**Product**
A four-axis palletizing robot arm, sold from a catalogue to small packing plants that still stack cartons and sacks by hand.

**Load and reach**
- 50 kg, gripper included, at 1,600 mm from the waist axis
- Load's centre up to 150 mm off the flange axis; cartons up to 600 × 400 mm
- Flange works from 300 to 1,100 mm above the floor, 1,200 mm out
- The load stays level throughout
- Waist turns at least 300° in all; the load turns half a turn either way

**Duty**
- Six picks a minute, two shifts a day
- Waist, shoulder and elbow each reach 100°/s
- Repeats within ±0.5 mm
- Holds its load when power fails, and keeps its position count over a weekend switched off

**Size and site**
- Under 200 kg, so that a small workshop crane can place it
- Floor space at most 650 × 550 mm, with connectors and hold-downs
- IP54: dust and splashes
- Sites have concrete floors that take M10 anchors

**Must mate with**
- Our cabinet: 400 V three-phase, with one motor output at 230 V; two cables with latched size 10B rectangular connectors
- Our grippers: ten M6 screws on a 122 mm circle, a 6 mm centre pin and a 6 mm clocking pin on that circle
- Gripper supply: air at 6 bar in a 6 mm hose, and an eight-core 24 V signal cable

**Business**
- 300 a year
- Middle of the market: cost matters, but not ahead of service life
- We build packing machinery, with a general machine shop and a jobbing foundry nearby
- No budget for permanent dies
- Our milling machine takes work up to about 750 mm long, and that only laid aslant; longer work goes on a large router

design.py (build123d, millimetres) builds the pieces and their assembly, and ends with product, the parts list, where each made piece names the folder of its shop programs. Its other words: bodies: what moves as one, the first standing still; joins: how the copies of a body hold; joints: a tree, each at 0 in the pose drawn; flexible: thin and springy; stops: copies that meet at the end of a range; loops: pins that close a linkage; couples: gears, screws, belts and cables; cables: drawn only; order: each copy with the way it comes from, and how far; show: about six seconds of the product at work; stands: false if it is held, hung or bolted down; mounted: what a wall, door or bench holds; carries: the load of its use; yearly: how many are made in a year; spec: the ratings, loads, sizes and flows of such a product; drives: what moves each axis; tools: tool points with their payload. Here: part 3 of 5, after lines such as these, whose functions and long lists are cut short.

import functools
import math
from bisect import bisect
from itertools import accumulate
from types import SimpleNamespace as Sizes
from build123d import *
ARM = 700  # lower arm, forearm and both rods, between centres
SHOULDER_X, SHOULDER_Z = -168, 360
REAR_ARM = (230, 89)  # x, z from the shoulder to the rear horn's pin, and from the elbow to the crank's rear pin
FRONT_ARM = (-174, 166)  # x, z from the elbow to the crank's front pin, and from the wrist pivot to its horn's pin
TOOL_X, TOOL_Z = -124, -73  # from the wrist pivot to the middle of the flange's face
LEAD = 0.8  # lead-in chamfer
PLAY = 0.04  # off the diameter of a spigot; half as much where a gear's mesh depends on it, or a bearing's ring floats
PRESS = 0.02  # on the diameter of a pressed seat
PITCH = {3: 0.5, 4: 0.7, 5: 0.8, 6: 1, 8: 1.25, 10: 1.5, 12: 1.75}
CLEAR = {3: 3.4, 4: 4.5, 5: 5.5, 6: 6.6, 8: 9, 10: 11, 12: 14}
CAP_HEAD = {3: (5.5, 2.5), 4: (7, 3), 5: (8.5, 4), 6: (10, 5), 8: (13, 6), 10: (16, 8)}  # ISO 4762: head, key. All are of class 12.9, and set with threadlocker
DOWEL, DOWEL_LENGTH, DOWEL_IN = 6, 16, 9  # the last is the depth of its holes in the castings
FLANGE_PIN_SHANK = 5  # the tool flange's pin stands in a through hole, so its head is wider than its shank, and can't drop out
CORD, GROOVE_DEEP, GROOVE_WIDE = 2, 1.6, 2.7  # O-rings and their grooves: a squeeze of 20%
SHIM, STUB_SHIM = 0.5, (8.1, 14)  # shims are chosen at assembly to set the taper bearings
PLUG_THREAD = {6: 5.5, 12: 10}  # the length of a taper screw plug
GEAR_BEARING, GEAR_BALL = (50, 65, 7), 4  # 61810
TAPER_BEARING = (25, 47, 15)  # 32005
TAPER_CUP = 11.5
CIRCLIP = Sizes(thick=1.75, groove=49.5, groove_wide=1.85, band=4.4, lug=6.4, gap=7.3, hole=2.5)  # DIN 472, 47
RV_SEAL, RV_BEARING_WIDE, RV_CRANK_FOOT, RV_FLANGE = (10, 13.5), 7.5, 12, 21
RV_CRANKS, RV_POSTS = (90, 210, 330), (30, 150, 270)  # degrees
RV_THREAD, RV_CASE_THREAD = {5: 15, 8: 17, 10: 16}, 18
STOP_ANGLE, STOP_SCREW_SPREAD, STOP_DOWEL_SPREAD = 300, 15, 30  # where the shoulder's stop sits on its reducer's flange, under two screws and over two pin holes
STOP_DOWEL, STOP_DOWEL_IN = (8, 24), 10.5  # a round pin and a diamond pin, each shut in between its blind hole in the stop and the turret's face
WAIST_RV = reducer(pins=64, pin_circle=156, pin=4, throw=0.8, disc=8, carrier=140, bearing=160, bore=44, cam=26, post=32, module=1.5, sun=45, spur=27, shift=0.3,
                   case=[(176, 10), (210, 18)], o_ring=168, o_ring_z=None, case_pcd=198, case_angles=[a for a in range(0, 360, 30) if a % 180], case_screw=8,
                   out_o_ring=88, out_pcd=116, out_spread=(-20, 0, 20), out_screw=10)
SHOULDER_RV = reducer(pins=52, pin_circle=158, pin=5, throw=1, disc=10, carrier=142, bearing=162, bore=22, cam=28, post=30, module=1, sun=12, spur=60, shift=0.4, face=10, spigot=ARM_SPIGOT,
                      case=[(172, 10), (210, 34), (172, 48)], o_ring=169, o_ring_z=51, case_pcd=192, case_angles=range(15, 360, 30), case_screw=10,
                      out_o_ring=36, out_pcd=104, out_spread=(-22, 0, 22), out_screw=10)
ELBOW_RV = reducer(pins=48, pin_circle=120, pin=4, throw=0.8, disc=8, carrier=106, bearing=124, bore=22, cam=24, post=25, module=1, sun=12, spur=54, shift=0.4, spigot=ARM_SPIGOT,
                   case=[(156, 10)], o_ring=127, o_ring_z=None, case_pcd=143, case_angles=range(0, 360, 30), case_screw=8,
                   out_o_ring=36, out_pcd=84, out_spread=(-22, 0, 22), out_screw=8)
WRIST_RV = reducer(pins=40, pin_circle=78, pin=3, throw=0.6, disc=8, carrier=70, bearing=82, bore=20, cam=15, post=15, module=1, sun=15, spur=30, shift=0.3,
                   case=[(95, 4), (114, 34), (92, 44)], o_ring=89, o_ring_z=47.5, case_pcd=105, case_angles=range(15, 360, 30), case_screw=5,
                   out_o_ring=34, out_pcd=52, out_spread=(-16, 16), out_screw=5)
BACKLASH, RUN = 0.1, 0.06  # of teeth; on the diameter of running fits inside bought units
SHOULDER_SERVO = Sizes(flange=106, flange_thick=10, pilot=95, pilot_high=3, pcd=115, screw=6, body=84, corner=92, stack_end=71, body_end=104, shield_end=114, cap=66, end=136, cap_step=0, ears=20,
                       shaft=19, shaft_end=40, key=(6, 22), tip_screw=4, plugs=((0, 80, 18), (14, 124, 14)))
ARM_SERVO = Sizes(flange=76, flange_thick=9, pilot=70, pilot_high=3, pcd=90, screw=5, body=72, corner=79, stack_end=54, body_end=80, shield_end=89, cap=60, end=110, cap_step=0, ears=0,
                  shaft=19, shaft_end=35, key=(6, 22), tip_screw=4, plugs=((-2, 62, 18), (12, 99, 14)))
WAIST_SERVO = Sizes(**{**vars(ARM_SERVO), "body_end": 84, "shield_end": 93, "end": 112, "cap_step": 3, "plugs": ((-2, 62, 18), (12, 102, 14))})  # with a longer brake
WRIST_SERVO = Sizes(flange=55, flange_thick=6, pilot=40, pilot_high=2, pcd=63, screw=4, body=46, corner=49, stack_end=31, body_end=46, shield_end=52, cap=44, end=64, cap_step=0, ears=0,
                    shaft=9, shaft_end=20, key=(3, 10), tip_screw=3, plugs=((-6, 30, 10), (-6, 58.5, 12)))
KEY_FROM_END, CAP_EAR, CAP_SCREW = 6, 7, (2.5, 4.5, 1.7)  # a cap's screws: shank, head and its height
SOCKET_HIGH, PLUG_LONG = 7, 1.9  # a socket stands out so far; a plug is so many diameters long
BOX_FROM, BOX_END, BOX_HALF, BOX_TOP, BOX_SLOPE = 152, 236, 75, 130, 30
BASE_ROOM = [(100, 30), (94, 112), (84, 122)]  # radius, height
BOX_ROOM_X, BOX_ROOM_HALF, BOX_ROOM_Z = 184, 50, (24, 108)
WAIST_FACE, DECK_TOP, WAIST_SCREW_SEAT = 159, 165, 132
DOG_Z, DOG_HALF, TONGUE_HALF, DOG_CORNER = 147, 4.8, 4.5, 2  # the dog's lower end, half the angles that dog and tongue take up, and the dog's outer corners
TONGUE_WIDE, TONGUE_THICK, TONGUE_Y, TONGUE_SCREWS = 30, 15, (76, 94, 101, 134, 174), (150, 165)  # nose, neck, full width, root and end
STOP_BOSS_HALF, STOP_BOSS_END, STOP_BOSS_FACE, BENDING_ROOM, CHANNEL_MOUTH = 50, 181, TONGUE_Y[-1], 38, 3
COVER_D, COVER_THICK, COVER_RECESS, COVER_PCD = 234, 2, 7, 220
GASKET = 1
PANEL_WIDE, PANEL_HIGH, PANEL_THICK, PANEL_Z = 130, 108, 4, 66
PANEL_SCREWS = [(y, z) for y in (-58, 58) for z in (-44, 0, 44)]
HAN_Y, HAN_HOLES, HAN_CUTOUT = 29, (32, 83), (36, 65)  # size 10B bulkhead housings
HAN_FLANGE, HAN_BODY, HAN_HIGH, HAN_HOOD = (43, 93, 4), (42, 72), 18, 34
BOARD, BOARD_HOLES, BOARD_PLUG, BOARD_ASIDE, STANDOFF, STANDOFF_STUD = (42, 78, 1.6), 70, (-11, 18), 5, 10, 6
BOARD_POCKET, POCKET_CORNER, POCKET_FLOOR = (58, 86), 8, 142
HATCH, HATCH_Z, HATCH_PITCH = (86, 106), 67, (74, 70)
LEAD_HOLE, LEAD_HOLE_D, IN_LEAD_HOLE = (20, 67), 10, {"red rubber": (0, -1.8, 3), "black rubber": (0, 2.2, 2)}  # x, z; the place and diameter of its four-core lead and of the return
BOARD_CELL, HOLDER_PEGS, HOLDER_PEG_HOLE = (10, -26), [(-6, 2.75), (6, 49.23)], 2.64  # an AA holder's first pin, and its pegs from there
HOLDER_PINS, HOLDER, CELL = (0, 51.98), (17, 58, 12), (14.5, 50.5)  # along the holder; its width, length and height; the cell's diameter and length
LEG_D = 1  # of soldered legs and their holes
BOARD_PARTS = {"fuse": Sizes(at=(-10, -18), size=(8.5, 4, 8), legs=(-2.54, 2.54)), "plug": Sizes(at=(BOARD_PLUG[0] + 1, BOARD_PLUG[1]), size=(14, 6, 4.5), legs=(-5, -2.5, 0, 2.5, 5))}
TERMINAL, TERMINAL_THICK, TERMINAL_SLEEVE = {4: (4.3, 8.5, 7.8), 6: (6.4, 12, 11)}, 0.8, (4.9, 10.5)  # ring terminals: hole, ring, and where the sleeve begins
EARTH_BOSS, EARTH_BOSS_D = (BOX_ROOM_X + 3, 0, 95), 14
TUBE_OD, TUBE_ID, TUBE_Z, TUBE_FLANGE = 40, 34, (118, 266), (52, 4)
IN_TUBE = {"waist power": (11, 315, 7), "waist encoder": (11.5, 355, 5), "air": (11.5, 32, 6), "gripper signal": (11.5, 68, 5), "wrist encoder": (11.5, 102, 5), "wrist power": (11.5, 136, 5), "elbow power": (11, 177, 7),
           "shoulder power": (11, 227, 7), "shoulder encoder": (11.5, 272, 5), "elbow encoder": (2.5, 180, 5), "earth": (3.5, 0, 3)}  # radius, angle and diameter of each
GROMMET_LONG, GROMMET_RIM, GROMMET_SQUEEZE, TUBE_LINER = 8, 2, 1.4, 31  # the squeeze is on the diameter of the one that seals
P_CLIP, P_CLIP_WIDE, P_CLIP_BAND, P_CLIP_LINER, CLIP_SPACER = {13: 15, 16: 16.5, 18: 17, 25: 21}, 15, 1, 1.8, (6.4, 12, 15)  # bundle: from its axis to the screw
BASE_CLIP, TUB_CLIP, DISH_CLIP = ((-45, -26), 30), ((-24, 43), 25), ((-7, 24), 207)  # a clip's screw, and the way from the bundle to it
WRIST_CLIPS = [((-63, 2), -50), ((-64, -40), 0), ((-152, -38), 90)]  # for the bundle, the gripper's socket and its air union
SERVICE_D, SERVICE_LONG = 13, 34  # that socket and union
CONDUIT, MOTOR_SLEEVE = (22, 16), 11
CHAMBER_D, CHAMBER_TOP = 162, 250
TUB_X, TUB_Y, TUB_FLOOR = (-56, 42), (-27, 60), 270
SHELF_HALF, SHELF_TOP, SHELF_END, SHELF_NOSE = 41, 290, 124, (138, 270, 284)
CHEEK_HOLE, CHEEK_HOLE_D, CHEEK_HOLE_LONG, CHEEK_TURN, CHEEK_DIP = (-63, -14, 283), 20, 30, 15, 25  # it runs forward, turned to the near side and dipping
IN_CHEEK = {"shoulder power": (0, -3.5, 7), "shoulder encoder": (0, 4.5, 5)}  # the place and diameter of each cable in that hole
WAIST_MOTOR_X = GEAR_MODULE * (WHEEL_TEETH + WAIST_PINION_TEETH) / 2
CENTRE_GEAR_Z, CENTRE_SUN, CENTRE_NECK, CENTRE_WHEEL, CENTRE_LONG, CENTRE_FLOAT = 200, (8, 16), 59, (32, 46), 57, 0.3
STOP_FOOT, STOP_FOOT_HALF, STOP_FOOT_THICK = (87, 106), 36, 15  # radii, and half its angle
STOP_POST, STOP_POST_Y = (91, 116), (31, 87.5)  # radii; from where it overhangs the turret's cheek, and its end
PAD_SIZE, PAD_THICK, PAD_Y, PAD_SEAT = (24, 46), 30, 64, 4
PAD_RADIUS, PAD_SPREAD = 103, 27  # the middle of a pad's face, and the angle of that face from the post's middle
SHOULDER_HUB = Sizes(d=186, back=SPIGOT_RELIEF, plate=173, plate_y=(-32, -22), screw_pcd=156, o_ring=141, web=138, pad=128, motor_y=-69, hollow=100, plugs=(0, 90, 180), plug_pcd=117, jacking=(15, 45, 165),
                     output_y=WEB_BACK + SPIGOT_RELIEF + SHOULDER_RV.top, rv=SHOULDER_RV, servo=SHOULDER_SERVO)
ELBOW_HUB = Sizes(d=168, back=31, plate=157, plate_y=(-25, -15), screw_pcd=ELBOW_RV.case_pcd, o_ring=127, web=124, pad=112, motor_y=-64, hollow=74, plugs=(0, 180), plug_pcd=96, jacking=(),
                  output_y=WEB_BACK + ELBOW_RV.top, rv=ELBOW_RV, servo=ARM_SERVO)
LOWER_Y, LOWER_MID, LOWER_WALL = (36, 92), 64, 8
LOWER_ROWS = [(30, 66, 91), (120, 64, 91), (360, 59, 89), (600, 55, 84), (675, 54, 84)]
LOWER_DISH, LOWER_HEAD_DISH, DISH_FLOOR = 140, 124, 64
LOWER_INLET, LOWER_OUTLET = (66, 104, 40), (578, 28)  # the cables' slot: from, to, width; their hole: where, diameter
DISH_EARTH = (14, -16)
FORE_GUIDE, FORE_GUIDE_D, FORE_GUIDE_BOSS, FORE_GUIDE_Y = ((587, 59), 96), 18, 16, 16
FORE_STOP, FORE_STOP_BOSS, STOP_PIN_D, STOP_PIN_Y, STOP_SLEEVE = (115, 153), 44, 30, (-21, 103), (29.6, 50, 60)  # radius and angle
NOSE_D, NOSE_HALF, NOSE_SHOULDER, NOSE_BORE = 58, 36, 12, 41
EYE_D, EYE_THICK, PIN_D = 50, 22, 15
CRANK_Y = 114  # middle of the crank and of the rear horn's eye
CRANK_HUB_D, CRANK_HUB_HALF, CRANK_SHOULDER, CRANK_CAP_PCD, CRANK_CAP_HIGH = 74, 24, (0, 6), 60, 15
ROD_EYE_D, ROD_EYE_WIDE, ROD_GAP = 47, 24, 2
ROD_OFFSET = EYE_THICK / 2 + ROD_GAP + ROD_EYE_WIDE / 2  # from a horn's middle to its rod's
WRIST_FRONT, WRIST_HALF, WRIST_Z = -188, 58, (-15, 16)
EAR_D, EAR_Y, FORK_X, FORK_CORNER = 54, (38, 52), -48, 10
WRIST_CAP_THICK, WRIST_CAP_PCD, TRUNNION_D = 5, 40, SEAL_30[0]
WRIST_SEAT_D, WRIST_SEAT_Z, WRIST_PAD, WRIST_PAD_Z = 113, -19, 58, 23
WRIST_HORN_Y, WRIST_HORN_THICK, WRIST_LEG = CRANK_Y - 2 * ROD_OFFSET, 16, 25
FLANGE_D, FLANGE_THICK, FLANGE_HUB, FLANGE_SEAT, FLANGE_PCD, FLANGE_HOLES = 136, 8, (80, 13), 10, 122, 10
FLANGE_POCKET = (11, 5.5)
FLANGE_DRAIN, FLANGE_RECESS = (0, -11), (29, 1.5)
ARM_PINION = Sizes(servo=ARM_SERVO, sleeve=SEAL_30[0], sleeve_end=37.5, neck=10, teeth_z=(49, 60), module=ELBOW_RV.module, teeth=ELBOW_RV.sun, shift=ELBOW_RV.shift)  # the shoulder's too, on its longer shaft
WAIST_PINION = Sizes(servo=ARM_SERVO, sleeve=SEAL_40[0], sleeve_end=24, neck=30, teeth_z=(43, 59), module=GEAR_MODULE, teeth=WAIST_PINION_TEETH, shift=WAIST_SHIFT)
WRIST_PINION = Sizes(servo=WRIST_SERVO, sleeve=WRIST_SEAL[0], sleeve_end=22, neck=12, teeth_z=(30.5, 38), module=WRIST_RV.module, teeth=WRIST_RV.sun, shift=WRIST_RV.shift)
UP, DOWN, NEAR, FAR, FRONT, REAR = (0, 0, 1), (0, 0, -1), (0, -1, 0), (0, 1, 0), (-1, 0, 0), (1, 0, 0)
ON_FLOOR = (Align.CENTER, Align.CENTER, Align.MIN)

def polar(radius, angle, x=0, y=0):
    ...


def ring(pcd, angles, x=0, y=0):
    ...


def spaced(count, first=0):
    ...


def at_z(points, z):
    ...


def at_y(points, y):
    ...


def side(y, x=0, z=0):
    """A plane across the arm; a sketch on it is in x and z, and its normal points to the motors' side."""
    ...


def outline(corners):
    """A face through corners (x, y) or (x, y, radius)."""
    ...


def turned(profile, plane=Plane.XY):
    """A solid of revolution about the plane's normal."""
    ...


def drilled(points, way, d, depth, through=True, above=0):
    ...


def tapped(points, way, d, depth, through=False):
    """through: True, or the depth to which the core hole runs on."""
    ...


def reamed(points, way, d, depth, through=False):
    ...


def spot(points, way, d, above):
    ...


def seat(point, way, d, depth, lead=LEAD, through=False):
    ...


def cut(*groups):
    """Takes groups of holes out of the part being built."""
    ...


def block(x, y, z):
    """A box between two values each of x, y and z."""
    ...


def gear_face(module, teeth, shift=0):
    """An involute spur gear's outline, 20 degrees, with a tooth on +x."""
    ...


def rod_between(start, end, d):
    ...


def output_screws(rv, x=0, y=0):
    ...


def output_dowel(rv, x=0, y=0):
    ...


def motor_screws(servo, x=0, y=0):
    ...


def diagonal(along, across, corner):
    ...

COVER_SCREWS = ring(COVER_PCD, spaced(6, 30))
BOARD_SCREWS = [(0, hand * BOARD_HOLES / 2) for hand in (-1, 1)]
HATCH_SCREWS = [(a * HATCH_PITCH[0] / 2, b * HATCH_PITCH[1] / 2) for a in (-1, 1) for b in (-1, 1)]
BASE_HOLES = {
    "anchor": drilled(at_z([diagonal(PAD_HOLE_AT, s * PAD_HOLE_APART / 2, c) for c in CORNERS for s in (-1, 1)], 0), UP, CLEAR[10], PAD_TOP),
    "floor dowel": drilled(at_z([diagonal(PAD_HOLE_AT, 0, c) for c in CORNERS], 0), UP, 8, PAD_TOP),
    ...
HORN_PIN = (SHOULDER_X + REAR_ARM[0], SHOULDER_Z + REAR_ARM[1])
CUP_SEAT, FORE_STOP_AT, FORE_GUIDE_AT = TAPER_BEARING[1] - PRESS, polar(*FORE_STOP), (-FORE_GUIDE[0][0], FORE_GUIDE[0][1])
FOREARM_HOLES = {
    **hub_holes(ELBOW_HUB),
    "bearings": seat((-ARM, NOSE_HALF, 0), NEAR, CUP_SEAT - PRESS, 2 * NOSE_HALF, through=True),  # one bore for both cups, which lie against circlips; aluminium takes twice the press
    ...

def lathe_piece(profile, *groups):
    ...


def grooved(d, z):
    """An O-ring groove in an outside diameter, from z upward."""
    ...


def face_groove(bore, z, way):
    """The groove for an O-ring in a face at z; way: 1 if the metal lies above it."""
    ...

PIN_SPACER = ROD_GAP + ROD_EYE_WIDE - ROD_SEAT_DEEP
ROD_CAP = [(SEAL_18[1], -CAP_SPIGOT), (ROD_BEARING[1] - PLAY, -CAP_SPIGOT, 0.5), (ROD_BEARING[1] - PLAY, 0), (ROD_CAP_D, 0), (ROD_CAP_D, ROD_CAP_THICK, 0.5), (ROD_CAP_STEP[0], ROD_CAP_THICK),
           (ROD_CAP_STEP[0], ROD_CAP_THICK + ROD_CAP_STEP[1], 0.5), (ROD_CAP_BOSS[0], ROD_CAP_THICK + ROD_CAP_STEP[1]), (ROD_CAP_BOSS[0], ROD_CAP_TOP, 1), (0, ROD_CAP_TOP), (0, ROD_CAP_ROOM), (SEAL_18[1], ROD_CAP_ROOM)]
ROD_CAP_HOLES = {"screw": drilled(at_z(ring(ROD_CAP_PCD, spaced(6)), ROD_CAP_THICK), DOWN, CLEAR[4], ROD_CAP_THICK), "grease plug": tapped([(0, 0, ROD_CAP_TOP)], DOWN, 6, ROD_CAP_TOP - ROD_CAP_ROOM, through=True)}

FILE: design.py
@functools.cache
def make_rod_cap():
    return lathe_piece(ROD_CAP, *ROD_CAP_HOLES.values())


# Each wrist cap is a trunnion: it passes through the ear and the seal, and carries a cone. Its screws draw the cone up until its flange lies on the shim
WRIST_CAP_Y = EAR_Y[1] + SHIM
CONE_BACK, TRUNNION_END = NOSE_SHOULDER + TAPER_BEARING[2] - WRIST_CAP_Y, NOSE_SHOULDER - WRIST_CAP_Y
WRIST_CAP = [(0, TRUNNION_END), (TAPER_BEARING[0] - PRESS / 2, TRUNNION_END, 1.5), (TAPER_BEARING[0] - PRESS / 2, CONE_BACK), (TRUNNION_D - PRESS / 2, CONE_BACK, 0.5), (TRUNNION_D - PRESS / 2, 0),
             (EAR_D - 1, 0), (EAR_D - 1, WRIST_CAP_THICK, 1), (0, WRIST_CAP_THICK)]
WRIST_SHIM = (TRUNNION_D + 0.5, EAR_D - 1)
WRIST_CAP_HOLES = {"screw": drilled(at_z(ring(WRIST_CAP_PCD, spaced(6, 30)), WRIST_CAP_THICK), DOWN, CLEAR[4], WRIST_CAP_THICK)}


@functools.cache
def make_wrist_cap():
    return lathe_piece(WRIST_CAP, *WRIST_CAP_HOLES.values())


TOOL_FLANGE = [(0, 0), (FLANGE_D, 0, LEAD), (FLANGE_D, FLANGE_THICK, LEAD), (FLANGE_HUB[0], FLANGE_THICK), (FLANGE_HUB[0], FLANGE_HUB[1], 0.5), (WRIST_RV.carrier, FLANGE_HUB[1], 0.5), (WRIST_RV.carrier, FLANGE_SEAT),
               (FLANGE_RECESS[0], FLANGE_SEAT), (FLANGE_RECESS[0], FLANGE_SEAT - FLANGE_RECESS[1]), (0, FLANGE_SEAT - FLANGE_RECESS[1])]
FLANGE_HOLE_GROUPS = {
    "tool screw": tapped(at_z(ring(FLANGE_PCD, spaced(FLANGE_HOLES, 180 / FLANGE_HOLES)), 0), UP, 6, FLANGE_THICK, through=True),
    "centre": reamed([(0, 0, 0)], UP, DOWEL, 5),
    "clocking hole": reamed([(FLANGE_PCD / 2, 0, 0)], UP, DOWEL, FLANGE_THICK, through=True),  # with the centre hole it locates the gripper
    "drain plug": tapped([(*FLANGE_DRAIN, 0)], UP, 6, FLANGE_SEAT - FLANGE_RECESS[1], through=True),
    "carrier screw": drilled(at_z(output_screws(WRIST_RV), FLANGE_POCKET[1]), UP, CLEAR[5], FLANGE_SEAT - FLANGE_POCKET[1]),
    "dowel": reamed(at_z(output_dowel(WRIST_RV), 0), UP, FLANGE_PIN_SHANK, FLANGE_SEAT, through=True),
}
FLANGE_SLOTS = list(zip(output_screws(WRIST_RV)[::2], output_screws(WRIST_RV)[1::2]))


@functools.cache
def make_tool_flange():
    with BuildPart() as flange:
        add(turned(TOOL_FLANGE))
        with BuildSketch():
            for a, b in FLANGE_SLOTS:
                SlotCenterPoint((Vector(a) + Vector(b)) / 2, a, FLANGE_POCKET[0])
        extrude(amount=FLANGE_POCKET[1], mode=Mode.SUBTRACT)
        cut(*FLANGE_HOLE_GROUPS.values())
    return flange.part


# ======== Flat pieces

TONGUE_NOSE = [(y * math.tan(math.radians(TONGUE_HALF)), y) for y in TONGUE_Y[:2]] + [(TONGUE_WIDE / 2, TONGUE_Y[2])]
TONGUE_RADIUS = 3
TONGUE_HOLES = {"screw": drilled([(0, y, TONGUE_THICK) for y in TONGUE_SCREWS], DOWN, CLEAR[8], TONGUE_THICK)}


@functools.cache
def make_stop_tongue():
    nose, neck, shoulder = TONGUE_NOSE
    half = [nose, (*neck, TONGUE_RADIUS), shoulder, (TONGUE_WIDE / 2, TONGUE_Y[-1])]
    with BuildPart() as tongue:
        extrude(outline([*half, *[(-x, *rest) for x, *rest in half[::-1]]]), TONGUE_THICK)
        cut(*TONGUE_HOLES.values())
    return tongue.part


def pad_place(hand):
    """A pad's place on the shoulder stop's post: its z points out of the post, and its face lies on a radius."""
    angle = hand * PAD_SPREAD
    return Location(Plane(*at_y([diagonal(PAD_RADIUS, -hand * PAD_THICK, angle)], PAD_Y), x_dir=FAR, z_dir=at_y([polar(hand, angle + 90)], 0)[0]))


def post_corners():
    """The post's middle lies along x, and its flanks lie a pad's thickness behind the pads' faces."""
    spread = math.radians(PAD_SPREAD)
    inner, outer = [(r, r * math.tan(spread) - PAD_THICK / math.cos(spread)) for r in STOP_POST]
    return [(inner[0], -inner[1]), (outer[0], -outer[1]), outer, inner]


STOP_BACK, PAD_HANDS = SHOULDER_HUB.output_y - SHOULDER_RV.case[1][1], (-1, 1)  # the front pad, and the rear one
STOP_SCREWS, STOP_DOWELS = [ring(SHOULDER_RV.case_pcd, (-a, a)) for a in (STOP_SCREW_SPREAD, STOP_DOWEL_SPREAD)]
SHOULDER_STOP_HOLES = {
    "screw": drilled(at_y(STOP_SCREWS, STOP_BACK), FAR, CLEAR[10], STOP_FOOT_THICK),
    "dowel": reamed(at_y(STOP_DOWELS, STOP_BACK), FAR, STOP_DOWEL[0], STOP_DOWEL_IN),
    **{f"pad screw {k}": tapped([tuple(pad_place(hand).position)], tuple(-Plane(pad_place(hand)).z_dir), 6, 10) for k, hand in enumerate(PAD_HANDS, 1)},
}


@functools.cache
def make_shoulder_stop():
    with BuildPart() as stop:
        with BuildSketch(side(STOP_BACK)):
            Polygon((0, 0), *[polar(2 * STOP_FOOT[1], hand * STOP_FOOT_HALF) for hand in (-1, 1)], align=None)
            Circle(STOP_FOOT[0], mode=Mode.SUBTRACT)
        extrude(amount=-STOP_FOOT_THICK)
        with BuildSketch(side(STOP_BACK)):
            add(outline(post_corners()))
        extrude(amount=STOP_BACK - STOP_POST_Y[1])
        with BuildSketch(side(STOP_BACK)):  # room for the cheek
            Circle(3 * STOP_FOOT[1])
            Circle(STOP_FOOT[1], mode=Mode.SUBTRACT)
        extrude(amount=STOP_BACK - STOP_POST_Y[0], mode=Mode.SUBTRACT)
        cut(*SHOULDER_STOP_HOLES.values())
    return stop.part


@functools.cache
def make_wrist_shim():
    with BuildPart() as shim:
        with BuildSketch():
            Circle(WRIST_SHIM[1] / 2)
            Circle(WRIST_SHIM[0] / 2, mode=Mode.SUBTRACT)
            with Locations(*[p[:2] for p in WRIST_CAP_HOLES["screw"].points]):
                Circle(CLEAR[4] / 2, mode=Mode.SUBTRACT)
        extrude(amount=SHIM)
    return shim.part


def base_cover(thickness, opening=0):
    with BuildPart() as cover:
        with BuildSketch():
            Circle(COVER_D / 2)
            with Locations(*COVER_SCREWS):
                Circle(CLEAR[5] / 2, mode=Mode.SUBTRACT)
            if opening:
                Circle(opening / 2, mode=Mode.SUBTRACT)
        extrude(amount=thickness)
    return cover.part


@functools.cache
def make_base_cover():
    return base_cover(COVER_THICK)


@functools.cache
def make_cover_gasket():
    return base_cover(GASKET, 2 * BASE_ROOM[0][0])


HAN_SCREWS = [(hand * HAN_Y + a * HAN_HOLES[0] / 2, b * HAN_HOLES[1] / 2) for hand in (-1, 1) for a in (-1, 1) for b in (-1, 1)]
PANEL_CORNER, WINDOW_CORNER = 6, 3
PANEL_HOLES = {
    "connector screw": tapped(at_z(HAN_SCREWS, PANEL_THICK), DOWN, 4, PANEL_THICK, through=True),
    "earth screw": tapped([(0, 0, PANEL_THICK)], DOWN, 4, PANEL_THICK, through=True),
}


def panel(size, screws, thickness, windows=(), window=None, corner=WINDOW_CORNER):
    with BuildPart() as sheet:
        with BuildSketch():
            RectangleRounded(*size, PANEL_CORNER)
            with Locations(*screws):
                Circle(CLEAR[5] / 2, mode=Mode.SUBTRACT)
            if windows:
                with Locations(*windows):
                    RectangleRounded(*window, corner, mode=Mode.SUBTRACT)
        extrude(amount=thickness)
    return sheet.part


HAN_WINDOWS = [(-HAN_Y, 0), (HAN_Y, 0)]
PANEL_OPENING = (2 * BOX_ROOM_HALF, HAN_FLANGE[1])


@functools.cache
def make_connector_plate():
    with BuildPart() as plate:
        add(panel((PANEL_WIDE, PANEL_HIGH), PANEL_SCREWS, PANEL_THICK, HAN_WINDOWS, HAN_CUTOUT))
        cut(*PANEL_HOLES.values())
    return plate.part


@functools.cache
def make_connector_gasket():
    return panel((PANEL_WIDE, PANEL_HIGH), PANEL_SCREWS, GASKET, [(0, 0)], PANEL_OPENING)


@functools.cache
def make_battery_hatch():
    return panel(HATCH, HATCH_SCREWS, PANEL_THICK)


@functools.cache
def make_hatch_gasket():
    return panel(HATCH, HATCH_SCREWS, GASKET, [(0, 0)], BOARD_POCKET, POCKET_CORNER)


@functools.cache
def make_backup_board():
    with BuildPart() as board:
        with BuildSketch():
            Rectangle(*BOARD[:2])
            with Locations(*BOARD_SCREWS):
                Circle(1.6, mode=Mode.SUBTRACT)
            with Locations(*[(BOARD_CELL[0] + x, BOARD_CELL[1] + y) for x, y in HOLDER_PEGS]):
                Circle(HOLDER_PEG_HOLE / 2, mode=Mode.SUBTRACT)
            with Locations(*[(BOARD_CELL[0], BOARD_CELL[1] + y) for y in HOLDER_PINS], *[(p.at[0] + x, p.at[1]) for p in BOARD_PARTS.values() for x in p.legs]):
                Circle(LEG_D / 2, mode=Mode.SUBTRACT)
        extrude(amount=BOARD[2])
    return board.part


# ======== Bought reducers: a pinion turns three crankshafts, which swing two lobed discs against the case's pins

RV = {"waist": WAIST_RV, "shoulder": SHOULDER_RV, "elbow": ELBOW_RV, "wrist": WRIST_RV}


def crank_radius(rv):
    return rv.module * (rv.sun + rv.spur) / 2


def reduction(rv):
    return 1 + rv.pins * rv.spur / rv.sun


def ball(rv):
    """A main bearing's balls: their radius, and the radius on which they run."""
    size = (rv.bearing - rv.carrier) / 6
    return size, rv.carrier / 2 + 0.6 * size


def case_holes(rv):
    """The elbow's case is tapped; the others have a flange with plain holes, and the shoulder's has pin holes too."""
    places = ring(rv.case_pcd, rv.case_angles)
    if rv is ELBOW_RV:
        return [tapped(at_z(places, rv.top), DOWN, rv.case_screw, RV_CASE_THREAD)]
    _, start, end = rv.case[1]
    if rv is WAIST_RV:
        return [drilled(at_z(places, end), DOWN, CLEAR[rv.case_screw], end - start)]
    pin_holes = [reamed(at_z(ring(rv.case_pcd, [STOP_ANGLE + hand * STOP_DOWEL_SPREAD for hand in PAD_HANDS]), start), UP, STOP_DOWEL[0], end - start, through=True)] if rv is SHOULDER_RV else []
    return [drilled(at_z(places, start), UP, CLEAR[rv.case_screw], end - start), *pin_holes]


def carrier_holes(rv):
    return [tapped(at_z(output_screws(rv), 0), UP, rv.out_screw, RV_THREAD[rv.out_screw]), reamed(at_z(output_dowel(rv), 0), UP, DOWEL, DOWEL_LENGTH / 2)]


@functools.cache
def make_reducer_case(joint):
    rv = RV[joint]
    foot, d = rv.case[0][1], rv.case[-1][0] - PLAY
    lip = [(rv.bearing, RV_SEAL[0]), (rv.carrier + 12, RV_SEAL[0]), (rv.carrier + 12, foot)] if foot < RV_SEAL[0] else [(rv.bearing, foot)]
    outside = [(size, h) for size, *ends in rv.case for h in ends][:-2] + [(d, rv.case[-1][1])] + (grooved(d, rv.o_ring_z - GROOVE_WIDE / 2) if rv.o_ring_z else [])
    with BuildPart() as case:
        add(turned([*outside, (d, rv.top, LEAD), (rv.bearing, rv.top), (rv.bearing, rv.hold[0]), (rv.pin_circle, rv.hold[0]), (rv.pin_circle, RV_FLANGE), (rv.bearing, RV_FLANGE), *lip]))
        if not rv.o_ring_z:
            add(face_groove(rv.o_ring, rv.top, -1), mode=Mode.SUBTRACT)
        with Locations((0, 0, rv.discs[0])), PolarLocations(rv.pin_circle / 2, rv.pins):
            Cylinder(rv.pin / 2, rv.discs[1] + rv.disc - rv.discs[0], align=ON_FLOOR)
        cut(*case_holes(rv))
    return case.part


def race(rv, z):
    size, radius = ball(rv)
    return Solid.make_torus(radius, size + RUN / 2, Plane.XY.offset(z + RV_BEARING_WIDE / 2))


def crank_bores(rv, z0, z1):
    return [rod_between((x, y, z0), (x, y, z1), rv.cam - 4 + RUN) for x, y in ring(2 * crank_radius(rv), RV_CRANKS)]


@functools.cache
def make_reducer_carrier(joint):
    rv = RV[joint]
    with BuildPart() as carrier:
        add(turned([(rv.bore, 0), (rv.carrier - PLAY / 2, 0, 0.5), (rv.carrier - PLAY / 2, RV_FLANGE), (rv.bore, RV_FLANGE)]))
        if rv.spigot:
            d, long = rv.spigot
            add(turned([(rv.bore, -long), (d - PLAY / 2, -long, LEAD), (d - PLAY / 2, 0), (rv.bore, 0)]))
        with Locations(*at_z(ring(2 * crank_radius(rv), RV_POSTS), RV_FLANGE)):
            Cylinder(rv.post / 2 - 2 * (rv is WAIST_RV), rv.hold[0] - RV_FLANGE, align=ON_FLOOR)
        add([face_groove(rv.out_o_ring, 0, 1), race(rv, rv.bearings[0]), *crank_bores(rv, RV_CRANK_FOOT, RV_FLANGE)], mode=Mode.SUBTRACT)
        cut(*carrier_holes(rv))
    return carrier.part


@functools.cache
def make_reducer_hold_flange(joint):
    rv = RV[joint]
    with BuildPart() as flange:
        add(turned([(rv.bore, rv.hold[0]), (rv.carrier - PLAY / 2, rv.hold[0]), (rv.carrier - PLAY / 2, rv.hold[1]), (rv.bore, rv.hold[1])]))
        add([race(rv, rv.bearings[1]), *crank_bores(rv, *rv.hold)], mode=Mode.SUBTRACT)
        if rv is WAIST_RV:
            cut(seat((0, 0, rv.hold[1]), DOWN, GEAR_BEARING[1] + PLAY / 2, GEAR_BEARING[2], lead=0.5), seat((0, 0, rv.hold[1]), DOWN, GEAR_BEARING[1] - 6, GEAR_BEARING[2] + 1, lead=0))
    return flange.part


@functools.cache
def make_reducer_bearing(joint):
    """An angular-contact main bearing: the outer ring with its row of balls; the inner race is ground in the carrier."""
    rv = RV[joint]
    size, radius = ball(rv)
    with BuildPart() as bearing:
        with BuildSketch(Plane.XZ):
            Polygon((radius, 0), (rv.bearing / 2, 0), (rv.bearing / 2, RV_BEARING_WIDE), (radius, RV_BEARING_WIDE), align=None)
            with Locations((radius, RV_BEARING_WIDE / 2)):
                Circle(size)
            Polygon((rv.carrier / 2 + RUN / 3, 0), (radius, 0), (radius, RV_BEARING_WIDE / 2), (rv.carrier / 2 + RUN / 3, RV_BEARING_WIDE / 2), align=None)
        revolve(axis=Axis.Z)
    return bearing.part


@functools.cache
def make_reducer_disc(joint):
    rv = RV[joint]
    radius, count, points = rv.pin_circle / 2, 10 * (rv.pins - 1), []
    for t in (2 * math.pi * k / count for k in range(count)):
        path = Vector(radius * math.cos(t) - rv.throw * math.cos(rv.pins * t), radius * math.sin(t) - rv.throw * math.sin(rv.pins * t))
        normal = Vector(radius * math.cos(t) - rv.throw * rv.pins * math.cos(rv.pins * t), radius * math.sin(t) - rv.throw * rv.pins * math.sin(rv.pins * t))
        points.append(path - normal.normalized() * (rv.pin / 2 + 2 * RUN))
    with BuildPart() as disc:
        with BuildSketch():
            with BuildLine():
                for k in range(0, count, 10):
                    Spline(*(points + points[:1])[k:k + 11])
            make_face()
            Circle(rv.bore / 2 + rv.throw, mode=Mode.SUBTRACT)
            with Locations(*ring(2 * crank_radius(rv), RV_CRANKS)):
                Circle((rv.cam + RUN) / 2, mode=Mode.SUBTRACT)
            with Locations(*ring(2 * crank_radius(rv), RV_POSTS)):
                Circle(rv.post / 2 + rv.throw + 0.5, mode=Mode.SUBTRACT)
        extrude(amount=rv.disc)
    return disc.part


@functools.cache
def make_reducer_crankshaft(joint):
    """Journals and cams are drawn over their rollers"""
    rv = RV[joint]
    timing = 270 + (-rv.sun / 4 % 1 + 0.5) * 360 / rv.spur  # a gap faces the input gear's tooth
    with BuildPart() as shaft:
        add(rod_between((0, 0, RV_CRANK_FOOT + RUN), (0, 0, rv.gear[0]), rv.cam - 4))
        for z, hand in zip(rv.discs, (1, -1)):
            add(rod_between((hand * rv.throw, 0, z), (hand * rv.throw, 0, z + rv.disc), rv.cam))
        extrude(Pos(0, 0, rv.gear[0]) * Rot(0, 0, timing) * gear_face(rv.module, rv.spur, -rv.shift), rv.gear[1] - rv.gear[0])
    return shaft.part


def reducer_seal_size(joint):
    return RV[joint].carrier, RV[joint].bearing, RV_SEAL[1] - RV_SEAL[0]


# ======== Bought servo motors: the shaft points to +z, the sockets to -y

SERVO = {"waist": WAIST_SERVO, "shoulder": SHOULDER_SERVO, "elbow": ARM_SERVO, "wrist": WRIST_SERVO}


def servo_inside(s):
    """Diameters, and heights along the shaft, of what a servo holds."""
    room, wide = s.body - 8, round(0.4 * s.shaft)
    iron = (-s.flange_thick - wide - 2, -s.stack_end)
    return Sizes(room=room, air=round(0.66 * room), bearing=(s.shaft, round(1.8 * s.shaft), wide), front=-s.flange_thick - 2, iron=iron, brake=(iron[1] - wide + 1, -s.body_end), disc=round(-0.88 * s.body_end),
                 code=-(s.shield_end + s.end) // 2 + 2)


def socket_place(s, k):
    """The face of the power (0) or encoder (1) socket."""
    x, z, d = s.plugs[k]
    return Plane((-x, -((s.body, s.cap)[k] / 2 + SOCKET_HIGH), -z), x_dir=REAR, z_dir=NEAR)


def socket(s, k):
    d = s.plugs[k][2]
    with BuildPart() as piece:
        with BuildSketch():
            RectangleRounded(d + 2, d + 1, 2)
        extrude(amount=-SOCKET_HIGH - d / 2)
        Cylinder(d / 2 - 1, 5, align=ON_FLOOR)
    return socket_place(s, k) * piece.part


@functools.cache
def make_servo_housing(joint):
    s = SERVO[joint]
    inside = servo_inside(s)
    with BuildPart() as housing:
        with BuildSketch():
            RectangleRounded(s.flange, s.flange, 3)
            with Locations(*motor_screws(s)):
                Circle(CLEAR[s.screw] / 2, mode=Mode.SUBTRACT)
        extrude(amount=-s.flange_thick)
        with BuildSketch():
            Rectangle(s.body, s.body)
            Circle(s.corner / 2, mode=Mode.INTERSECT)
        extrude(amount=-s.body_end)
        if s.ears:  # ears for the tie screws at the body's corners, and a low pad on the middle of each side
            with BuildSketch():
                with PolarLocations(s.corner / 2 - 1, 4, 45):
                    Circle(s.body / 14)
                with PolarLocations(s.body / 2, 4):
                    Rectangle(s.body / 14, s.body / 2)
            extrude(amount=-s.ears)
        add([turned([(0, 0), (s.pilot - PLAY, 0), (s.pilot - PLAY, s.pilot_high, 0.5), (0, s.pilot_high)]), socket(s, 0)])
        add(turned([(0, s.pilot_high), (s.shaft + 1, s.pilot_high), (s.shaft + 1, inside.front + inside.bearing[2]), (inside.bearing[1], inside.front + inside.bearing[2]), (inside.bearing[1], inside.front),
                    (inside.room, inside.front), (inside.room, -s.body_end), (0, -s.body_end)]), mode=Mode.SUBTRACT)
    return housing.part


@functools.cache
def make_servo_shield(joint):
    s = SERVO[joint]
    bore, outside, wide = servo_inside(s).bearing
    with BuildPart() as shield:
        add(turned([(outside, -s.body_end), (s.body, -s.body_end), (s.body, -s.shield_end, 2), (bore + 1, -s.shield_end), (bore + 1, -s.body_end - wide), (outside, -s.body_end - wide)]))
        with Locations(*at_z(ring(s.body - 1, spaced(4, 45)), -s.shield_end + 2)):  # ears for the tie screws
            Cylinder(s.body / 20, s.shield_end - s.body_end - 2, align=ON_FLOOR)
    return shield.part


def cap_ears(s):
    return at_z(ring(s.cap + CAP_SCREW[1], spaced(4, 45)), -s.shield_end - CAP_EAR)


@functools.cache
def make_servo_cap_screw():
    """It goes on into the shield, but is drawn only so far"""
    shank, head, high = CAP_SCREW
    return lathe_piece([(0, -high), (head, -high, 0.6), (head, 0), (shank, 0), (shank, CAP_EAR), (0, CAP_EAR)])


@functools.cache
def make_servo_cap(joint):
    s = SERVO[joint]
    with BuildPart() as cap:
        add(turned([(0, -s.shield_end), (s.cap, -s.shield_end), (s.cap - 2, -s.end), (0, -s.end)]))
        fillet(cap.edges().sort_by(Axis.Z)[0], s.cap / 14)
        if s.cap_step:
            add(turned([(0, -s.end), (s.cap - 18, -s.end), (s.cap - 18, -s.end - s.cap_step, 1), (0, -s.end - s.cap_step)]))
        with Locations(*cap_ears(s)):
            Cylinder(s.cap / 20 + 0.5, CAP_EAR, align=ON_FLOOR)
        add(socket(s, 1))
        add(turned([(0, -s.shield_end), (s.cap - 6, -s.shield_end), (s.cap - 8, 2 - s.end, 3), (0, 2 - s.end)]), mode=Mode.SUBTRACT)
        cut(drilled(cap_ears(s), UP, CAP_SCREW[0], CAP_EAR))
    return cap.part


@functools.cache
def make_servo_stator(joint):
    inside = servo_inside(SERVO[joint])
    with BuildPart() as stator:
        with BuildSketch(Plane.XY.offset(inside.iron[1])):
            Circle(inside.room / 2)
            Circle(inside.air / 2, mode=Mode.SUBTRACT)
            with PolarLocations(inside.air / 2 + inside.room / 20, 12):
                Rectangle(inside.room / 7, inside.room / 30, mode=Mode.SUBTRACT)
        extrude(amount=inside.iron[0] - inside.iron[1])
        for z, way in zip(inside.iron, (1, -1)):  # the winding's heads
            add(turned([(inside.air + 2, z), (inside.room - 4, z), (inside.room - 4, z + way * (inside.bearing[2] - 2), 1), (inside.air + 2, z + way * (inside.bearing[2] - 2), 1)]))
    return stator.part


def key_middle(s):
    return s.shaft_end - KEY_FROM_END - s.key[1] / 2


def key_floor(s):
    return s.shaft / 2 - {6: 3.5, 3: 1.8}[s.key[0]]  # DIN 6885


@functools.cache
def make_servo_rotor(joint):
    s = SERVO[joint]
    inside = servo_inside(s)
    collars = [(inside.air - 1, *inside.iron), (inside.room - 14, inside.disc + 1, inside.disc - 1), (s.cap - 22, inside.code + 1, inside.code)]  # magnets, brake disc, code disc
    steps = [p for d, a, b in collars for p in ((s.shaft, a), (d, a), (d, b), (s.shaft, b))]
    with BuildPart() as rotor:
        add(turned([(0, s.shaft_end), (s.shaft, s.shaft_end, 0.5), *steps[:-1], (0, inside.code)]))
        with BuildSketch(Plane.YZ.offset(key_floor(s))):
            with Locations((0, key_middle(s))):
                SlotOverall(s.key[1], s.key[0], rotation=90)
        extrude(amount=s.key[0], mode=Mode.SUBTRACT)
        cut(rotor_hole(s))
    return rotor.part


def rotor_hole(s):
    return tapped([(0, 0, s.shaft_end)], DOWN, s.tip_screw, 3 * s.tip_screw + 2)


@functools.cache
def make_servo_brake(joint):
    s = SERVO[joint]
    inside = servo_inside(s)
    bore, slot = s.shaft + 4, inside.room - 12
    return lathe_piece([(bore, inside.brake[0]), (inside.room - 2, inside.brake[0]), (inside.room - 2, inside.brake[1]), (bore, inside.brake[1]), (bore, inside.disc - 1.2), (slot, inside.disc - 1.2), (slot, inside.disc + 1.2), (bore, inside.disc + 1.2)])


@functools.cache
def make_servo_encoder(joint):
    """The reading head's board, on a ring round the code disc."""
    s = SERVO[joint]
    board = servo_inside(s).code - 0.8
    return lathe_piece([(s.cap - 19, -s.shield_end), (s.cap - 14, -s.shield_end), (s.cap - 14, board - 1.6), (0, board - 1.6), (0, board), (s.cap - 19, board)])


@functools.cache
def make_servo_bearing(joint):
    bore, outside, wide = servo_inside(SERVO[joint]).bearing
    return lathe_piece([(bore + RUN, 0), (outside, 0, 0.3), (outside, wide, 0.3), (bore + RUN, wide)])


@functools.cache
def make_key(width, length):
    with BuildPart() as key:
        with BuildSketch(Plane.YZ):
            SlotOverall(length, width, rotation=90)
        extrude(amount=width)
    return key.part


@functools.cache
def make_plug(d):
    """A keyed round plug with its coupling nut and cable gland."""
    long = PLUG_LONG * d
    return lathe_piece([(d - 2, 0), (d + 1, 0, 0.5), (d + 1, 0.3 * long, 0.5), (d - 2, 0.3 * long), (d - 2, 0.4 * long), (d, 0.4 * long), (d, 0.7 * long, 0.5), (d - 3, 0.7 * long), (d - 3, 0.76 * long), (d - 1, 0.76 * long),
                        (d - 1, long, 1.5), (0, long), (0, 5), (d - 2, 5)])


@functools.cache
def make_angled_plug(d):
    with BuildPart() as plug:
        add(turned([(d - 2, 0), (d + 1, 0, 0.5), (d + 1, 7, 0.5), (d, 7), (d, d + 9, 2), (0, d + 9), (0, 5), (d - 2, 5)]))
        add(turned([(0, 0), (d - 3, 0), (d - 3, d), (d - 1, d), (d - 1, 1.5 * d, 1.5), (0, 1.5 * d)], Plane((0, 0, 8 + d / 2), x_dir=REAR, z_dir=FAR)))
    return plug.part


# ======== Other bought parts

@functools.cache
def make_connector_housing():
    """Size 10B bulkhead housing with its insert."""
    with BuildPart() as housing:
        with BuildSketch():
            RectangleRounded(*HAN_FLANGE[:2], 4)
            with GridLocations(*HAN_HOLES, 2, 2):
                Circle(CLEAR[4] / 2, mode=Mode.SUBTRACT)
        extrude(amount=HAN_FLANGE[2])
        with BuildSketch():
            RectangleRounded(*HAN_BODY, 4)
        extrude(amount=HAN_HIGH)
        with BuildSketch(Plane.XY.offset(-PANEL_THICK - 8)):
            RectangleRounded(HAN_CUTOUT[0] - 2, HAN_CUTOUT[1] - 2, 3)
        extrude(amount=PANEL_THICK + 8 + HAN_HIGH + 6)
    return housing.part


@functools.cache
def make_connector_hood():
    """The closed cover, which the cabinet's plug replaces."""
    with BuildPart() as hood:
        with BuildSketch():
            RectangleRounded(*HAN_BODY, 4)
        extrude(amount=HAN_HOOD, taper=1.5)
        fillet(hood.edges().group_by(Axis.Z)[-1], 2.5)
        with BuildSketch():
            RectangleRounded(HAN_BODY[0] - 7, HAN_BODY[1] - 7, 3)
        extrude(amount=HAN_HOOD - 4, mode=Mode.SUBTRACT)
    return hood.part


@functools.cache
def make_connector_lever():
    """A stirrup that hooks over both sides of the hood."""
    half, end = HAN_BODY[0] / 2, HAN_BODY[1] / 2
    with BuildPart() as lever:
        with BuildSketch(Plane.YZ.offset(-half - 1.5)):
            add(outline([(end - 16, -12, 3), (end - 6, -8), (end + 4, -5, 2), (end + 4, 2, 2), (end - 6, 4), (end - 16, 9, 3), (end - 11, -2, 2)]))
        extrude(amount=2 * half + 3)
        add(block((-half, half), (0, end + 1), (-20, 20)), mode=Mode.SUBTRACT)
    return lever.part


@functools.cache
def make_cap_screw(d, length):
    head, key = CAP_HEAD[d]
    with BuildPart() as screw:
        add(turned([(0, -length), (d, -length, PITCH[d] / 2), (d, 0), (head, 0), (head, d, d / 10), (0, d)]))
        with BuildSketch(Plane.XY.offset(d)):
            RegularPolygon(key / 2, 6, major_radius=False)
        extrude(amount=-0.55 * d, mode=Mode.SUBTRACT)
    return screw.part


@functools.cache
def make_button_screw(length):
    with BuildPart() as screw:  # ISO 7380 M5
        add(turned([(0, -length), (5, -length, 0.5), (5, 0), (9.5, 0), (9.5, 0.4), (8, 1.7), (4.5, 2.75), (0, 2.75)]))
        with BuildSketch(Plane.XY.offset(2.75)):
            RegularPolygon(1.5, 6, major_radius=False)
        extrude(amount=-2, mode=Mode.SUBTRACT)
    return screw.part


def hexagon_on(profile, flats, z):
    """A turned part with a hexagon between two heights."""
    with BuildPart() as piece:
        with BuildSketch(Plane.XY.offset(z[0])):
            RegularPolygon(flats / 2, 6, major_radius=False)
        extrude(amount=z[1] - z[0])
        add(turned(profile))
    return piece.part


def grommet(hole, cables, squeeze=0.1):
    """cables: the place and diameter of each opening."""
    rim, plug = hole + 2 * GROMMET_RIM, hole + squeeze
    return lathe_piece([(0, -GROMMET_RIM), (rim, -GROMMET_RIM, 0.5), (rim, 0), (plug, 0), (plug, GROMMET_LONG, 0.5), (0, GROMMET_LONG)],
                       *[drilled([(x, y, -GROMMET_RIM)], UP, d, GROMMET_LONG + GROMMET_RIM) for x, y, d in cables])

@functools.cache
def make_tube_grommet():
    """It seals round the cables and turns them with the turret."""
    return grommet(TUBE_ID, [(*polar(radius, -angle), d) for radius, angle, d in IN_TUBE.values()], GROMMET_SQUEEZE)


@functools.cache
def make_tube_liner():
    return grommet(TUBE_ID, [(0, 0, TUBE_LINER)])


@functools.cache
def make_cheek_grommet():
    return grommet(CHEEK_HOLE_D, IN_CHEEK.values())


@functools.cache
def make_lead_grommet():
    return grommet(LEAD_HOLE_D, IN_LEAD_HOLE.values())


@functools.cache
def make_arm_grommet():
    return grommet(LOWER_OUTLET[1], [(0, 0, CONDUIT[0])])


@functools.cache
def make_service_end():
    """The gripper's signal socket, and its air union: a barrel with a collet at each end."""
    half = SERVICE_LONG / 2
    end = [(SERVICE_D, half - 3, 0.5), (SERVICE_D - 3, half - 3), (SERVICE_D - 3, half, 0.5), (6, half)]
    return lathe_piece([*[(d, -z, *size) for d, z, *size in end[::-1]], *end])


@functools.cache
def make_stop_pad():
    with BuildPart() as pad:
        Box(PAD_SIZE[1], PAD_SIZE[0], PAD_THICK, align=ON_FLOOR)
        fillet(pad.edges().filter_by(Axis.Z), 3)
        cut(drilled([(0, 0, 0)], UP, CLEAR[6], PAD_SEAT), spot([(0, 0, PAD_SEAT)], DOWN, CAP_HEAD[6][0] + 1, PAD_THICK - PAD_SEAT))
    return pad.part


@functools.cache
def make_circlip():
    outer = CIRCLIP.groove / 2
    with BuildPart() as circlip:
        with BuildSketch():
            Circle(outer)
            with Locations((0, -0.2 * CIRCLIP.band)):
                Circle(outer - 0.8 * CIRCLIP.band, mode=Mode.SUBTRACT)
            with Locations((0, -outer)):
                RectangleRounded(CIRCLIP.gap + 4 * CIRCLIP.hole, 2 * CIRCLIP.lug + 1, 1)
            Circle(outer, mode=Mode.INTERSECT)
            Rectangle(CIRCLIP.gap, 2 * outer, align=(Align.CENTER, Align.MAX), mode=Mode.SUBTRACT)
            with Locations(*[(hand * (CIRCLIP.gap / 2 + CIRCLIP.hole), CIRCLIP.lug - CIRCLIP.hole - outer + 0.5) for hand in (-1, 1)]):
                Circle(CIRCLIP.hole / 2, mode=Mode.SUBTRACT)
        extrude(amount=CIRCLIP.thick)
    return circlip.part


def clip_axis(bundle):
    """Where a bundle lies in its clip, from the screw."""
    return -P_CLIP[bundle], 0, bundle / 2 + P_CLIP_LINER + P_CLIP_BAND


@functools.cache
def make_p_clip(bundle):
    """Band and liner are drawn as one"""
    x, _, z = clip_axis(bundle)
    with BuildPart() as clip:
        with BuildSketch(Plane.XZ):
            with Locations((x, z)):
                Circle(z)
            with Locations((x, 0)):
                Rectangle(P_CLIP_WIDE / 2 - x, 2 * P_CLIP_BAND, align=Align.MIN)
            with Locations((x, z)):
                Circle(bundle / 2, mode=Mode.SUBTRACT)
        extrude(amount=P_CLIP_WIDE / 2, both=True)
        fillet(clip.edges().filter_by(Axis.Z).group_by(Axis.X)[-1], 6)
        cut(drilled([(0, 0, 0)], UP, CLIP_SPACER[0], 2 * P_CLIP_BAND))
    return clip.part


def terminal_end(screw):
    return 0, TERMINAL[screw][2] + TERMINAL_SLEEVE[1], TERMINAL_SLEEVE[0] / 2 + 0.1


@functools.cache
def make_ring_terminal(screw):
    hole, palm, neck = TERMINAL[screw]
    with BuildPart() as terminal:
        with BuildSketch():
            Circle(palm / 2)
            Rectangle(3, neck + 3, align=(Align.CENTER, Align.MIN))
            Circle(hole / 2, mode=Mode.SUBTRACT)
        extrude(amount=TERMINAL_THICK)
        add(rod_between((0, neck, terminal_end(screw)[2]), terminal_end(screw), TERMINAL_SLEEVE[0]))
    return terminal.part


@functools.cache
def make_lock_nut():
    with BuildPart() as nut:
        add(hexagon_on([(0, 8.4), (15, 8.4), (15, 11.4, 1), (0, 11.4)], 16, (0, 8.4)))
        Cylinder(5, 30, mode=Mode.SUBTRACT)
    return nut.part


@functools.cache
def make_standoff():
    with BuildPart() as standoff:
        add(hexagon_on([(0, -STANDOFF_STUD), (3, -STANDOFF_STUD, 0.3), (3, 0), (0, 0)], 5.5, (0, STANDOFF)))
        add(rod_between((0, 0, STANDOFF - 7), (0, 0, STANDOFF), 3), mode=Mode.SUBTRACT)
    return standoff.part


@functools.cache
def make_cell_holder():
    """It is drawn from its first pin, and its pins with their solder"""
    middle, (wide, long, high) = HOLDER_PINS[1] / 2, HOLDER
    feet = [*[(0, y, LEG_D) for y in HOLDER_PINS], *[(x, y, HOLDER_PEG_HOLE - 0.1) for x, y in HOLDER_PEGS]]
    with BuildPart() as holder:
        add(block((-wide / 2, wide / 2), (middle - long / 2, middle + long / 2), (0, high)))
        add(block((1 - wide / 2, wide / 2 - 1), (middle - CELL[1] / 2, middle + CELL[1] / 2), (1, high + 1)), mode=Mode.SUBTRACT)
        add([rod_between((x, y, -BOARD[2]), (x, y, 0.5), d) for x, y, d in feet])
    return holder.part


@functools.cache
def make_backup_cell():
    d, long = CELL
    return lathe_piece([(0, 0), (d, 0, 0.5), (d, long - 1.3, 0.5), (5.5, long - 1.3), (5.5, long), (0, long)])


@functools.cache
def make_board_part(name):
    """The board's fuse or plug; its legs are drawn with their solder"""
    part = BOARD_PARTS[name]
    with BuildPart() as piece:
        Box(*part.size, align=ON_FLOOR)
        add([rod_between((x, 0, -BOARD[2]), (x, 0, 1), LEG_D) for x in part.legs])
    return piece.part


@functools.cache
def make_grease_plug(d=6):
    with BuildPart() as plug:
        add(turned([(0, -PLUG_THREAD[d]), (d, -PLUG_THREAD[d], d / 10), (d, 0, 0.3), (0, 0)]))
        with BuildSketch():
            RegularPolygon(d / 4, 6, major_radius=False)
        extrude(amount=-d / 2, mode=Mode.SUBTRACT)
    return plug.part


@functools.cache
def make_ring(bore, outside, width):
    """Washers, shims, spacers and stop sleeves."""
    return lathe_piece([(bore, 0), (outside, 0), (outside, width), (bore, width)])


@functools.cache
def make_dowel(d, length):
    """Drawn at its nominal size; ground to m6, it is 0.01 over, which makes a light press in a reamed hole"""
    return lathe_piece([(0, 0), (d, 0, 0.6), (d, length, 0.6), (0, length)])


@functools.cache
def make_diamond_pin(d, length, shank, shank_d):
    """Its round shank is pressed, and ends in a grinding relief. Its head slides, and bears on two lands that lie along x, so the mating hole may stray along y."""
    foot, head, neck, tip = shank_d + PRESS / 2, d - PRESS / 2, shank_d - 0.6, 0.65 * d
    flank = tip * math.tan(math.radians(30))
    with BuildPart() as pin:
        add(turned([(0, 0), (foot, 0, 0.6), (foot, shank - 1), (neck, shank - 1), (neck, shank), (head, shank), (head, length, 0.6), (0, length)]))
        with BuildSketch(Plane.XY.offset(shank)):
            Circle(d)
            Polygon((tip, 0), (0, flank), (-tip, 0), (0, -flank), align=None, mode=Mode.SUBTRACT)
        extrude(amount=length - shank, mode=Mode.SUBTRACT)
    return pin.part


@functools.cache
def make_o_ring(bore):
    with BuildPart() as o_ring:
        Torus((bore + CORD) / 2, CORD / 2)
    return o_ring.part


@functools.cache
def make_shaft_seal(bore, outside, width):
    """The air side lies on z = 0. Drawn as fitted; free, it is 0.2 larger outside and 1 smaller at the lip"""
    room = outside - bore
    section_points = [(0.93, 0), (1, 0.1), (1, 0.9), (0.93, 1), (0.76, 1), (0.72, 0.28), (0.3, 0.28), (0.32, 0.9), (0.2, 0.95), (0, 0.72), (0.17, 0.28), (0.18, 0)]
    return lathe_piece([(bore + a * room, b * width) for a, b in section_points])


@functools.cache
def make_inner_ring(bore, outside, width):
    shoulder = bore + 0.32 * (outside - bore)
    return lathe_piece([(bore, 0, 0.3), (shoulder, 0), (shoulder, width), (bore, width, 0.3)])


@functools.cache
def make_outer_ring(bore, outside, width):
    inside = bore + 0.32 * (outside - bore) + RUN
    return lathe_piece([(inside, 0), (outside, 0, 0.3), (outside, width, 0.3), (inside, width)])


def gear_ball_row(play=0):
    bore, outside, width = GEAR_BEARING
    return Solid.make_torus((bore + outside) / 4, (GEAR_BALL + play) / 2, Plane.XY.offset(width / 2))


@functools.cache
def make_gear_bearing_inner_ring():
    with BuildPart() as inner:
        add(make_inner_ring(*GEAR_BEARING))
        add(gear_ball_row(RUN), mode=Mode.SUBTRACT)
    return inner.part


@functools.cache
def make_gear_bearing_outer_ring():
    """With its row of balls, which holds it in the inner ring's groove."""
    with BuildPart() as outer:
        add([make_outer_ring(*GEAR_BEARING), gear_ball_row()])
    return outer.part


def raceway(z):
    """The diameter of the 32005's outer raceway, z from the cup's back."""
    return 37.4 + 2 * z * math.tan(math.radians(16))


@functools.cache
def make_taper_cup():
    return lathe_piece([(raceway(0) + RUN, 0), (TAPER_BEARING[1], 0, 0.6), (TAPER_BEARING[1], TAPER_CUP), (raceway(TAPER_CUP) + RUN, TAPER_CUP)])


@functools.cache
def make_taper_cone():
    """The inner ring, drawn over its rollers"""
    bore, _, width = TAPER_BEARING
    return lathe_piece([(bore, 0), (29, 0), (raceway(1), 1), (raceway(TAPER_CUP), TAPER_CUP), (36, width - 2), (36, width), (bore, width, 0.6)])


# ======== Where the pieces stand

def facing(point, way, x_dir=None):
    return Location(Plane(point, x_dir=x_dir, z_dir=way))


def heads(group, lift=0, place=Location()):
    """Places for the screws of a group of holes; their heads bear lift above the mouths."""
    return [place * facing(Vector(p) - Vector(group.way) * lift, -Vector(group.way)) for p in group.points]


def lifted(z):
    return Pos(0, 0, z)


TURNED_OVER = Rot(0, 180, 0)
AT_SHOULDER, AT_ELBOW, AT_WRIST = Pos(SHOULDER_X, 0, SHOULDER_Z), Pos(SHOULDER_X, 0, SHOULDER_Z + ARM), Pos(SHOULDER_X - ARM, 0, SHOULDER_Z + ARM)
AT_CRANK, AT_TOOL, AT_STUB = AT_ELBOW * Pos(0, CRANK_Y, 0), AT_WRIST * Pos(TOOL_X, 0, TOOL_Z), AT_ELBOW * facing((0, DISH_FLOOR, 0), FAR, REAR)
AT_REAR_ROD = Pos(HORN_PIN[0], CRANK_Y + ROD_OFFSET, HORN_PIN[1]) * Rot(0, -90, 0)
AT_UPPER_ROD = AT_WRIST * Pos(FRONT_ARM[0], CRANK_Y - ROD_OFFSET, FRONT_ARM[1])
AT_PANEL = facing((BOX_END + GASKET, 0, PANEL_Z), REAR, FAR)
AT_HATCH = facing((0, STOP_BOSS_FACE, HATCH_Z), FAR, FRONT)
AT_BOARD = AT_HATCH * Pos(BOARD_ASIDE, 0, POCKET_FLOOR + STANDOFF - STOP_BOSS_FACE)
AT_HOLDER = AT_BOARD * Pos(*BOARD_CELL, BOARD[2])
AT_CELL = AT_HOLDER * facing((0, (HOLDER_PINS[1] - CELL[1]) / 2, 1 + CELL[0] / 2), FAR)
AT_LEAD_GROMMET = facing(BASE_HOLES["backup lead"].points[0], NEAR, REAR)
AT_CONNECTORS = [AT_PANEL * Pos(y, z, PANEL_THICK) for y, z in HAN_WINDOWS]
AT_PLATE = {"shoulder": AT_SHOULDER * Location(side(SHOULDER_HUB.plate_y[1])), "elbow": AT_ELBOW * Location(side(ELBOW_HUB.plate_y[1]))}
AT_RV = {"waist": lifted(WAIST_FACE), "shoulder": AT_SHOULDER * Location(side(SHOULDER_HUB.output_y)), "elbow": AT_ELBOW * Location(side(ELBOW_HUB.output_y)), "wrist": AT_TOOL * lifted(FLANGE_SEAT)}
AT_MOTOR = {"waist": facing((WAIST_MOTOR_X, 0, SHELF_TOP), DOWN, FRONT), "shoulder": AT_SHOULDER * facing((0, SHOULDER_HUB.motor_y, 0), FAR, FRONT), "elbow": AT_ELBOW * facing((0, ELBOW_HUB.motor_y, 0), FAR, FRONT),
            "wrist": AT_WRIST * facing((TOOL_X, 0, WRIST_PAD_Z), DOWN, FRONT)}
AT_ROTOR = {**AT_MOTOR, "waist": AT_MOTOR["waist"] * Rot(0, 0, 180)}  # the waist pinion turns a gap to the centre gear
PINION = {"waist": WAIST_PINION, "shoulder": ARM_PINION, "elbow": ARM_PINION, "wrist": WRIST_PINION}
AT_PINION = {joint: AT_ROTOR[joint] * lifted(SERVO[joint].shaft_end - p.servo.shaft_end) for joint, p in PINION.items()}  # each lies against its shaft's end
PIVOTS = [facing((HORN_PIN[0], CRANK_Y + EYE_THICK / 2, HORN_PIN[1]), FAR, UP), AT_CRANK * facing((REAR_ARM[0], EYE_THICK / 2, REAR_ARM[1]), FAR, UP),
          AT_CRANK * facing((FRONT_ARM[0], -EYE_THICK / 2, FRONT_ARM[1]), NEAR, REAR), AT_WRIST * facing((FRONT_ARM[0], WRIST_HORN_Y + EYE_THICK / 2, FRONT_ARM[1]), FAR, REAR)]
ROD_CAPS = [p * lifted(ROD_GAP + ROD_EYE_WIDE) for p in PIVOTS]
ROD_BEARINGS = [p * lifted(PIN_SPACER) for p in PIVOTS]
EARS = [AT_WRIST * facing((0, 0, 0), way, REAR) for way in (NEAR, FAR)]
TAPERS = [AT_CRANK * facing((0, y, 0), way) for y, way in zip(CRANK_SHOULDER, (NEAR, FAR))] + [ear * lifted(NOSE_SHOULDER) for ear in EARS]
GEAR_BEARINGS = [lifted(CENTRE_GEAR_Z), lifted(CHAMBER_TOP)]
AT_CENTRE_GEAR, AT_STOP_PIN = lifted(CENTRE_GEAR_Z) * Rot(0, 0, 180), AT_ELBOW * facing(*at_y([FORE_STOP_AT], STOP_PIN_Y[0]), FAR)
AT_STOP = AT_SHOULDER * Rot(0, -STOP_ANGLE, 0)
AT_PADS = [AT_STOP * pad_place(hand) for hand in PAD_HANDS]
EARTHS = {"plate": AT_PANEL * TURNED_OVER, "base": facing(EARTH_BOSS, REAR, UP), "arm": AT_SHOULDER * facing(*at_y([DISH_EARTH], DISH_FLOOR), FAR, FRONT)}
AT_ARM_GROMMET = AT_SHOULDER * facing((LOWER_ROWS[3][1] + 1, LOWER_MID, LOWER_OUTLET[0]), FRONT)
CLIP_POSTS = [Pos(*TUB_CLIP[0], TUB_FLOOR) * Rot(0, 0, TUB_CLIP[1]), AT_SHOULDER * facing(at_y(DISH_CLIP[:1], DISH_FLOOR)[0], FAR, at_y([polar(1, DISH_CLIP[1])], 0)[0])]
CLIPS = [*[post * lifted(CLIP_SPACER[2]) for post in CLIP_POSTS], Pos(*BASE_CLIP[0], BASE_ROOM[-1][1]) * Rot(0, 0, BASE_CLIP[1]) * Rot(180, 0, 0),
         *[AT_WRIST * Pos(*place, WRIST_Z[1]) * Rot(0, 0, angle) for place, angle in WRIST_CLIPS]]
AT_FORE_GUIDE = AT_ELBOW * facing(*FOREARM_HOLES["guide screw"].points, FAR, at_y([polar(1, FORE_GUIDE[1])], 0)[0])
SERVICE_ENDS = [clip * facing(clip_axis(SERVICE_D), FAR) for clip in CLIPS[-2:]]
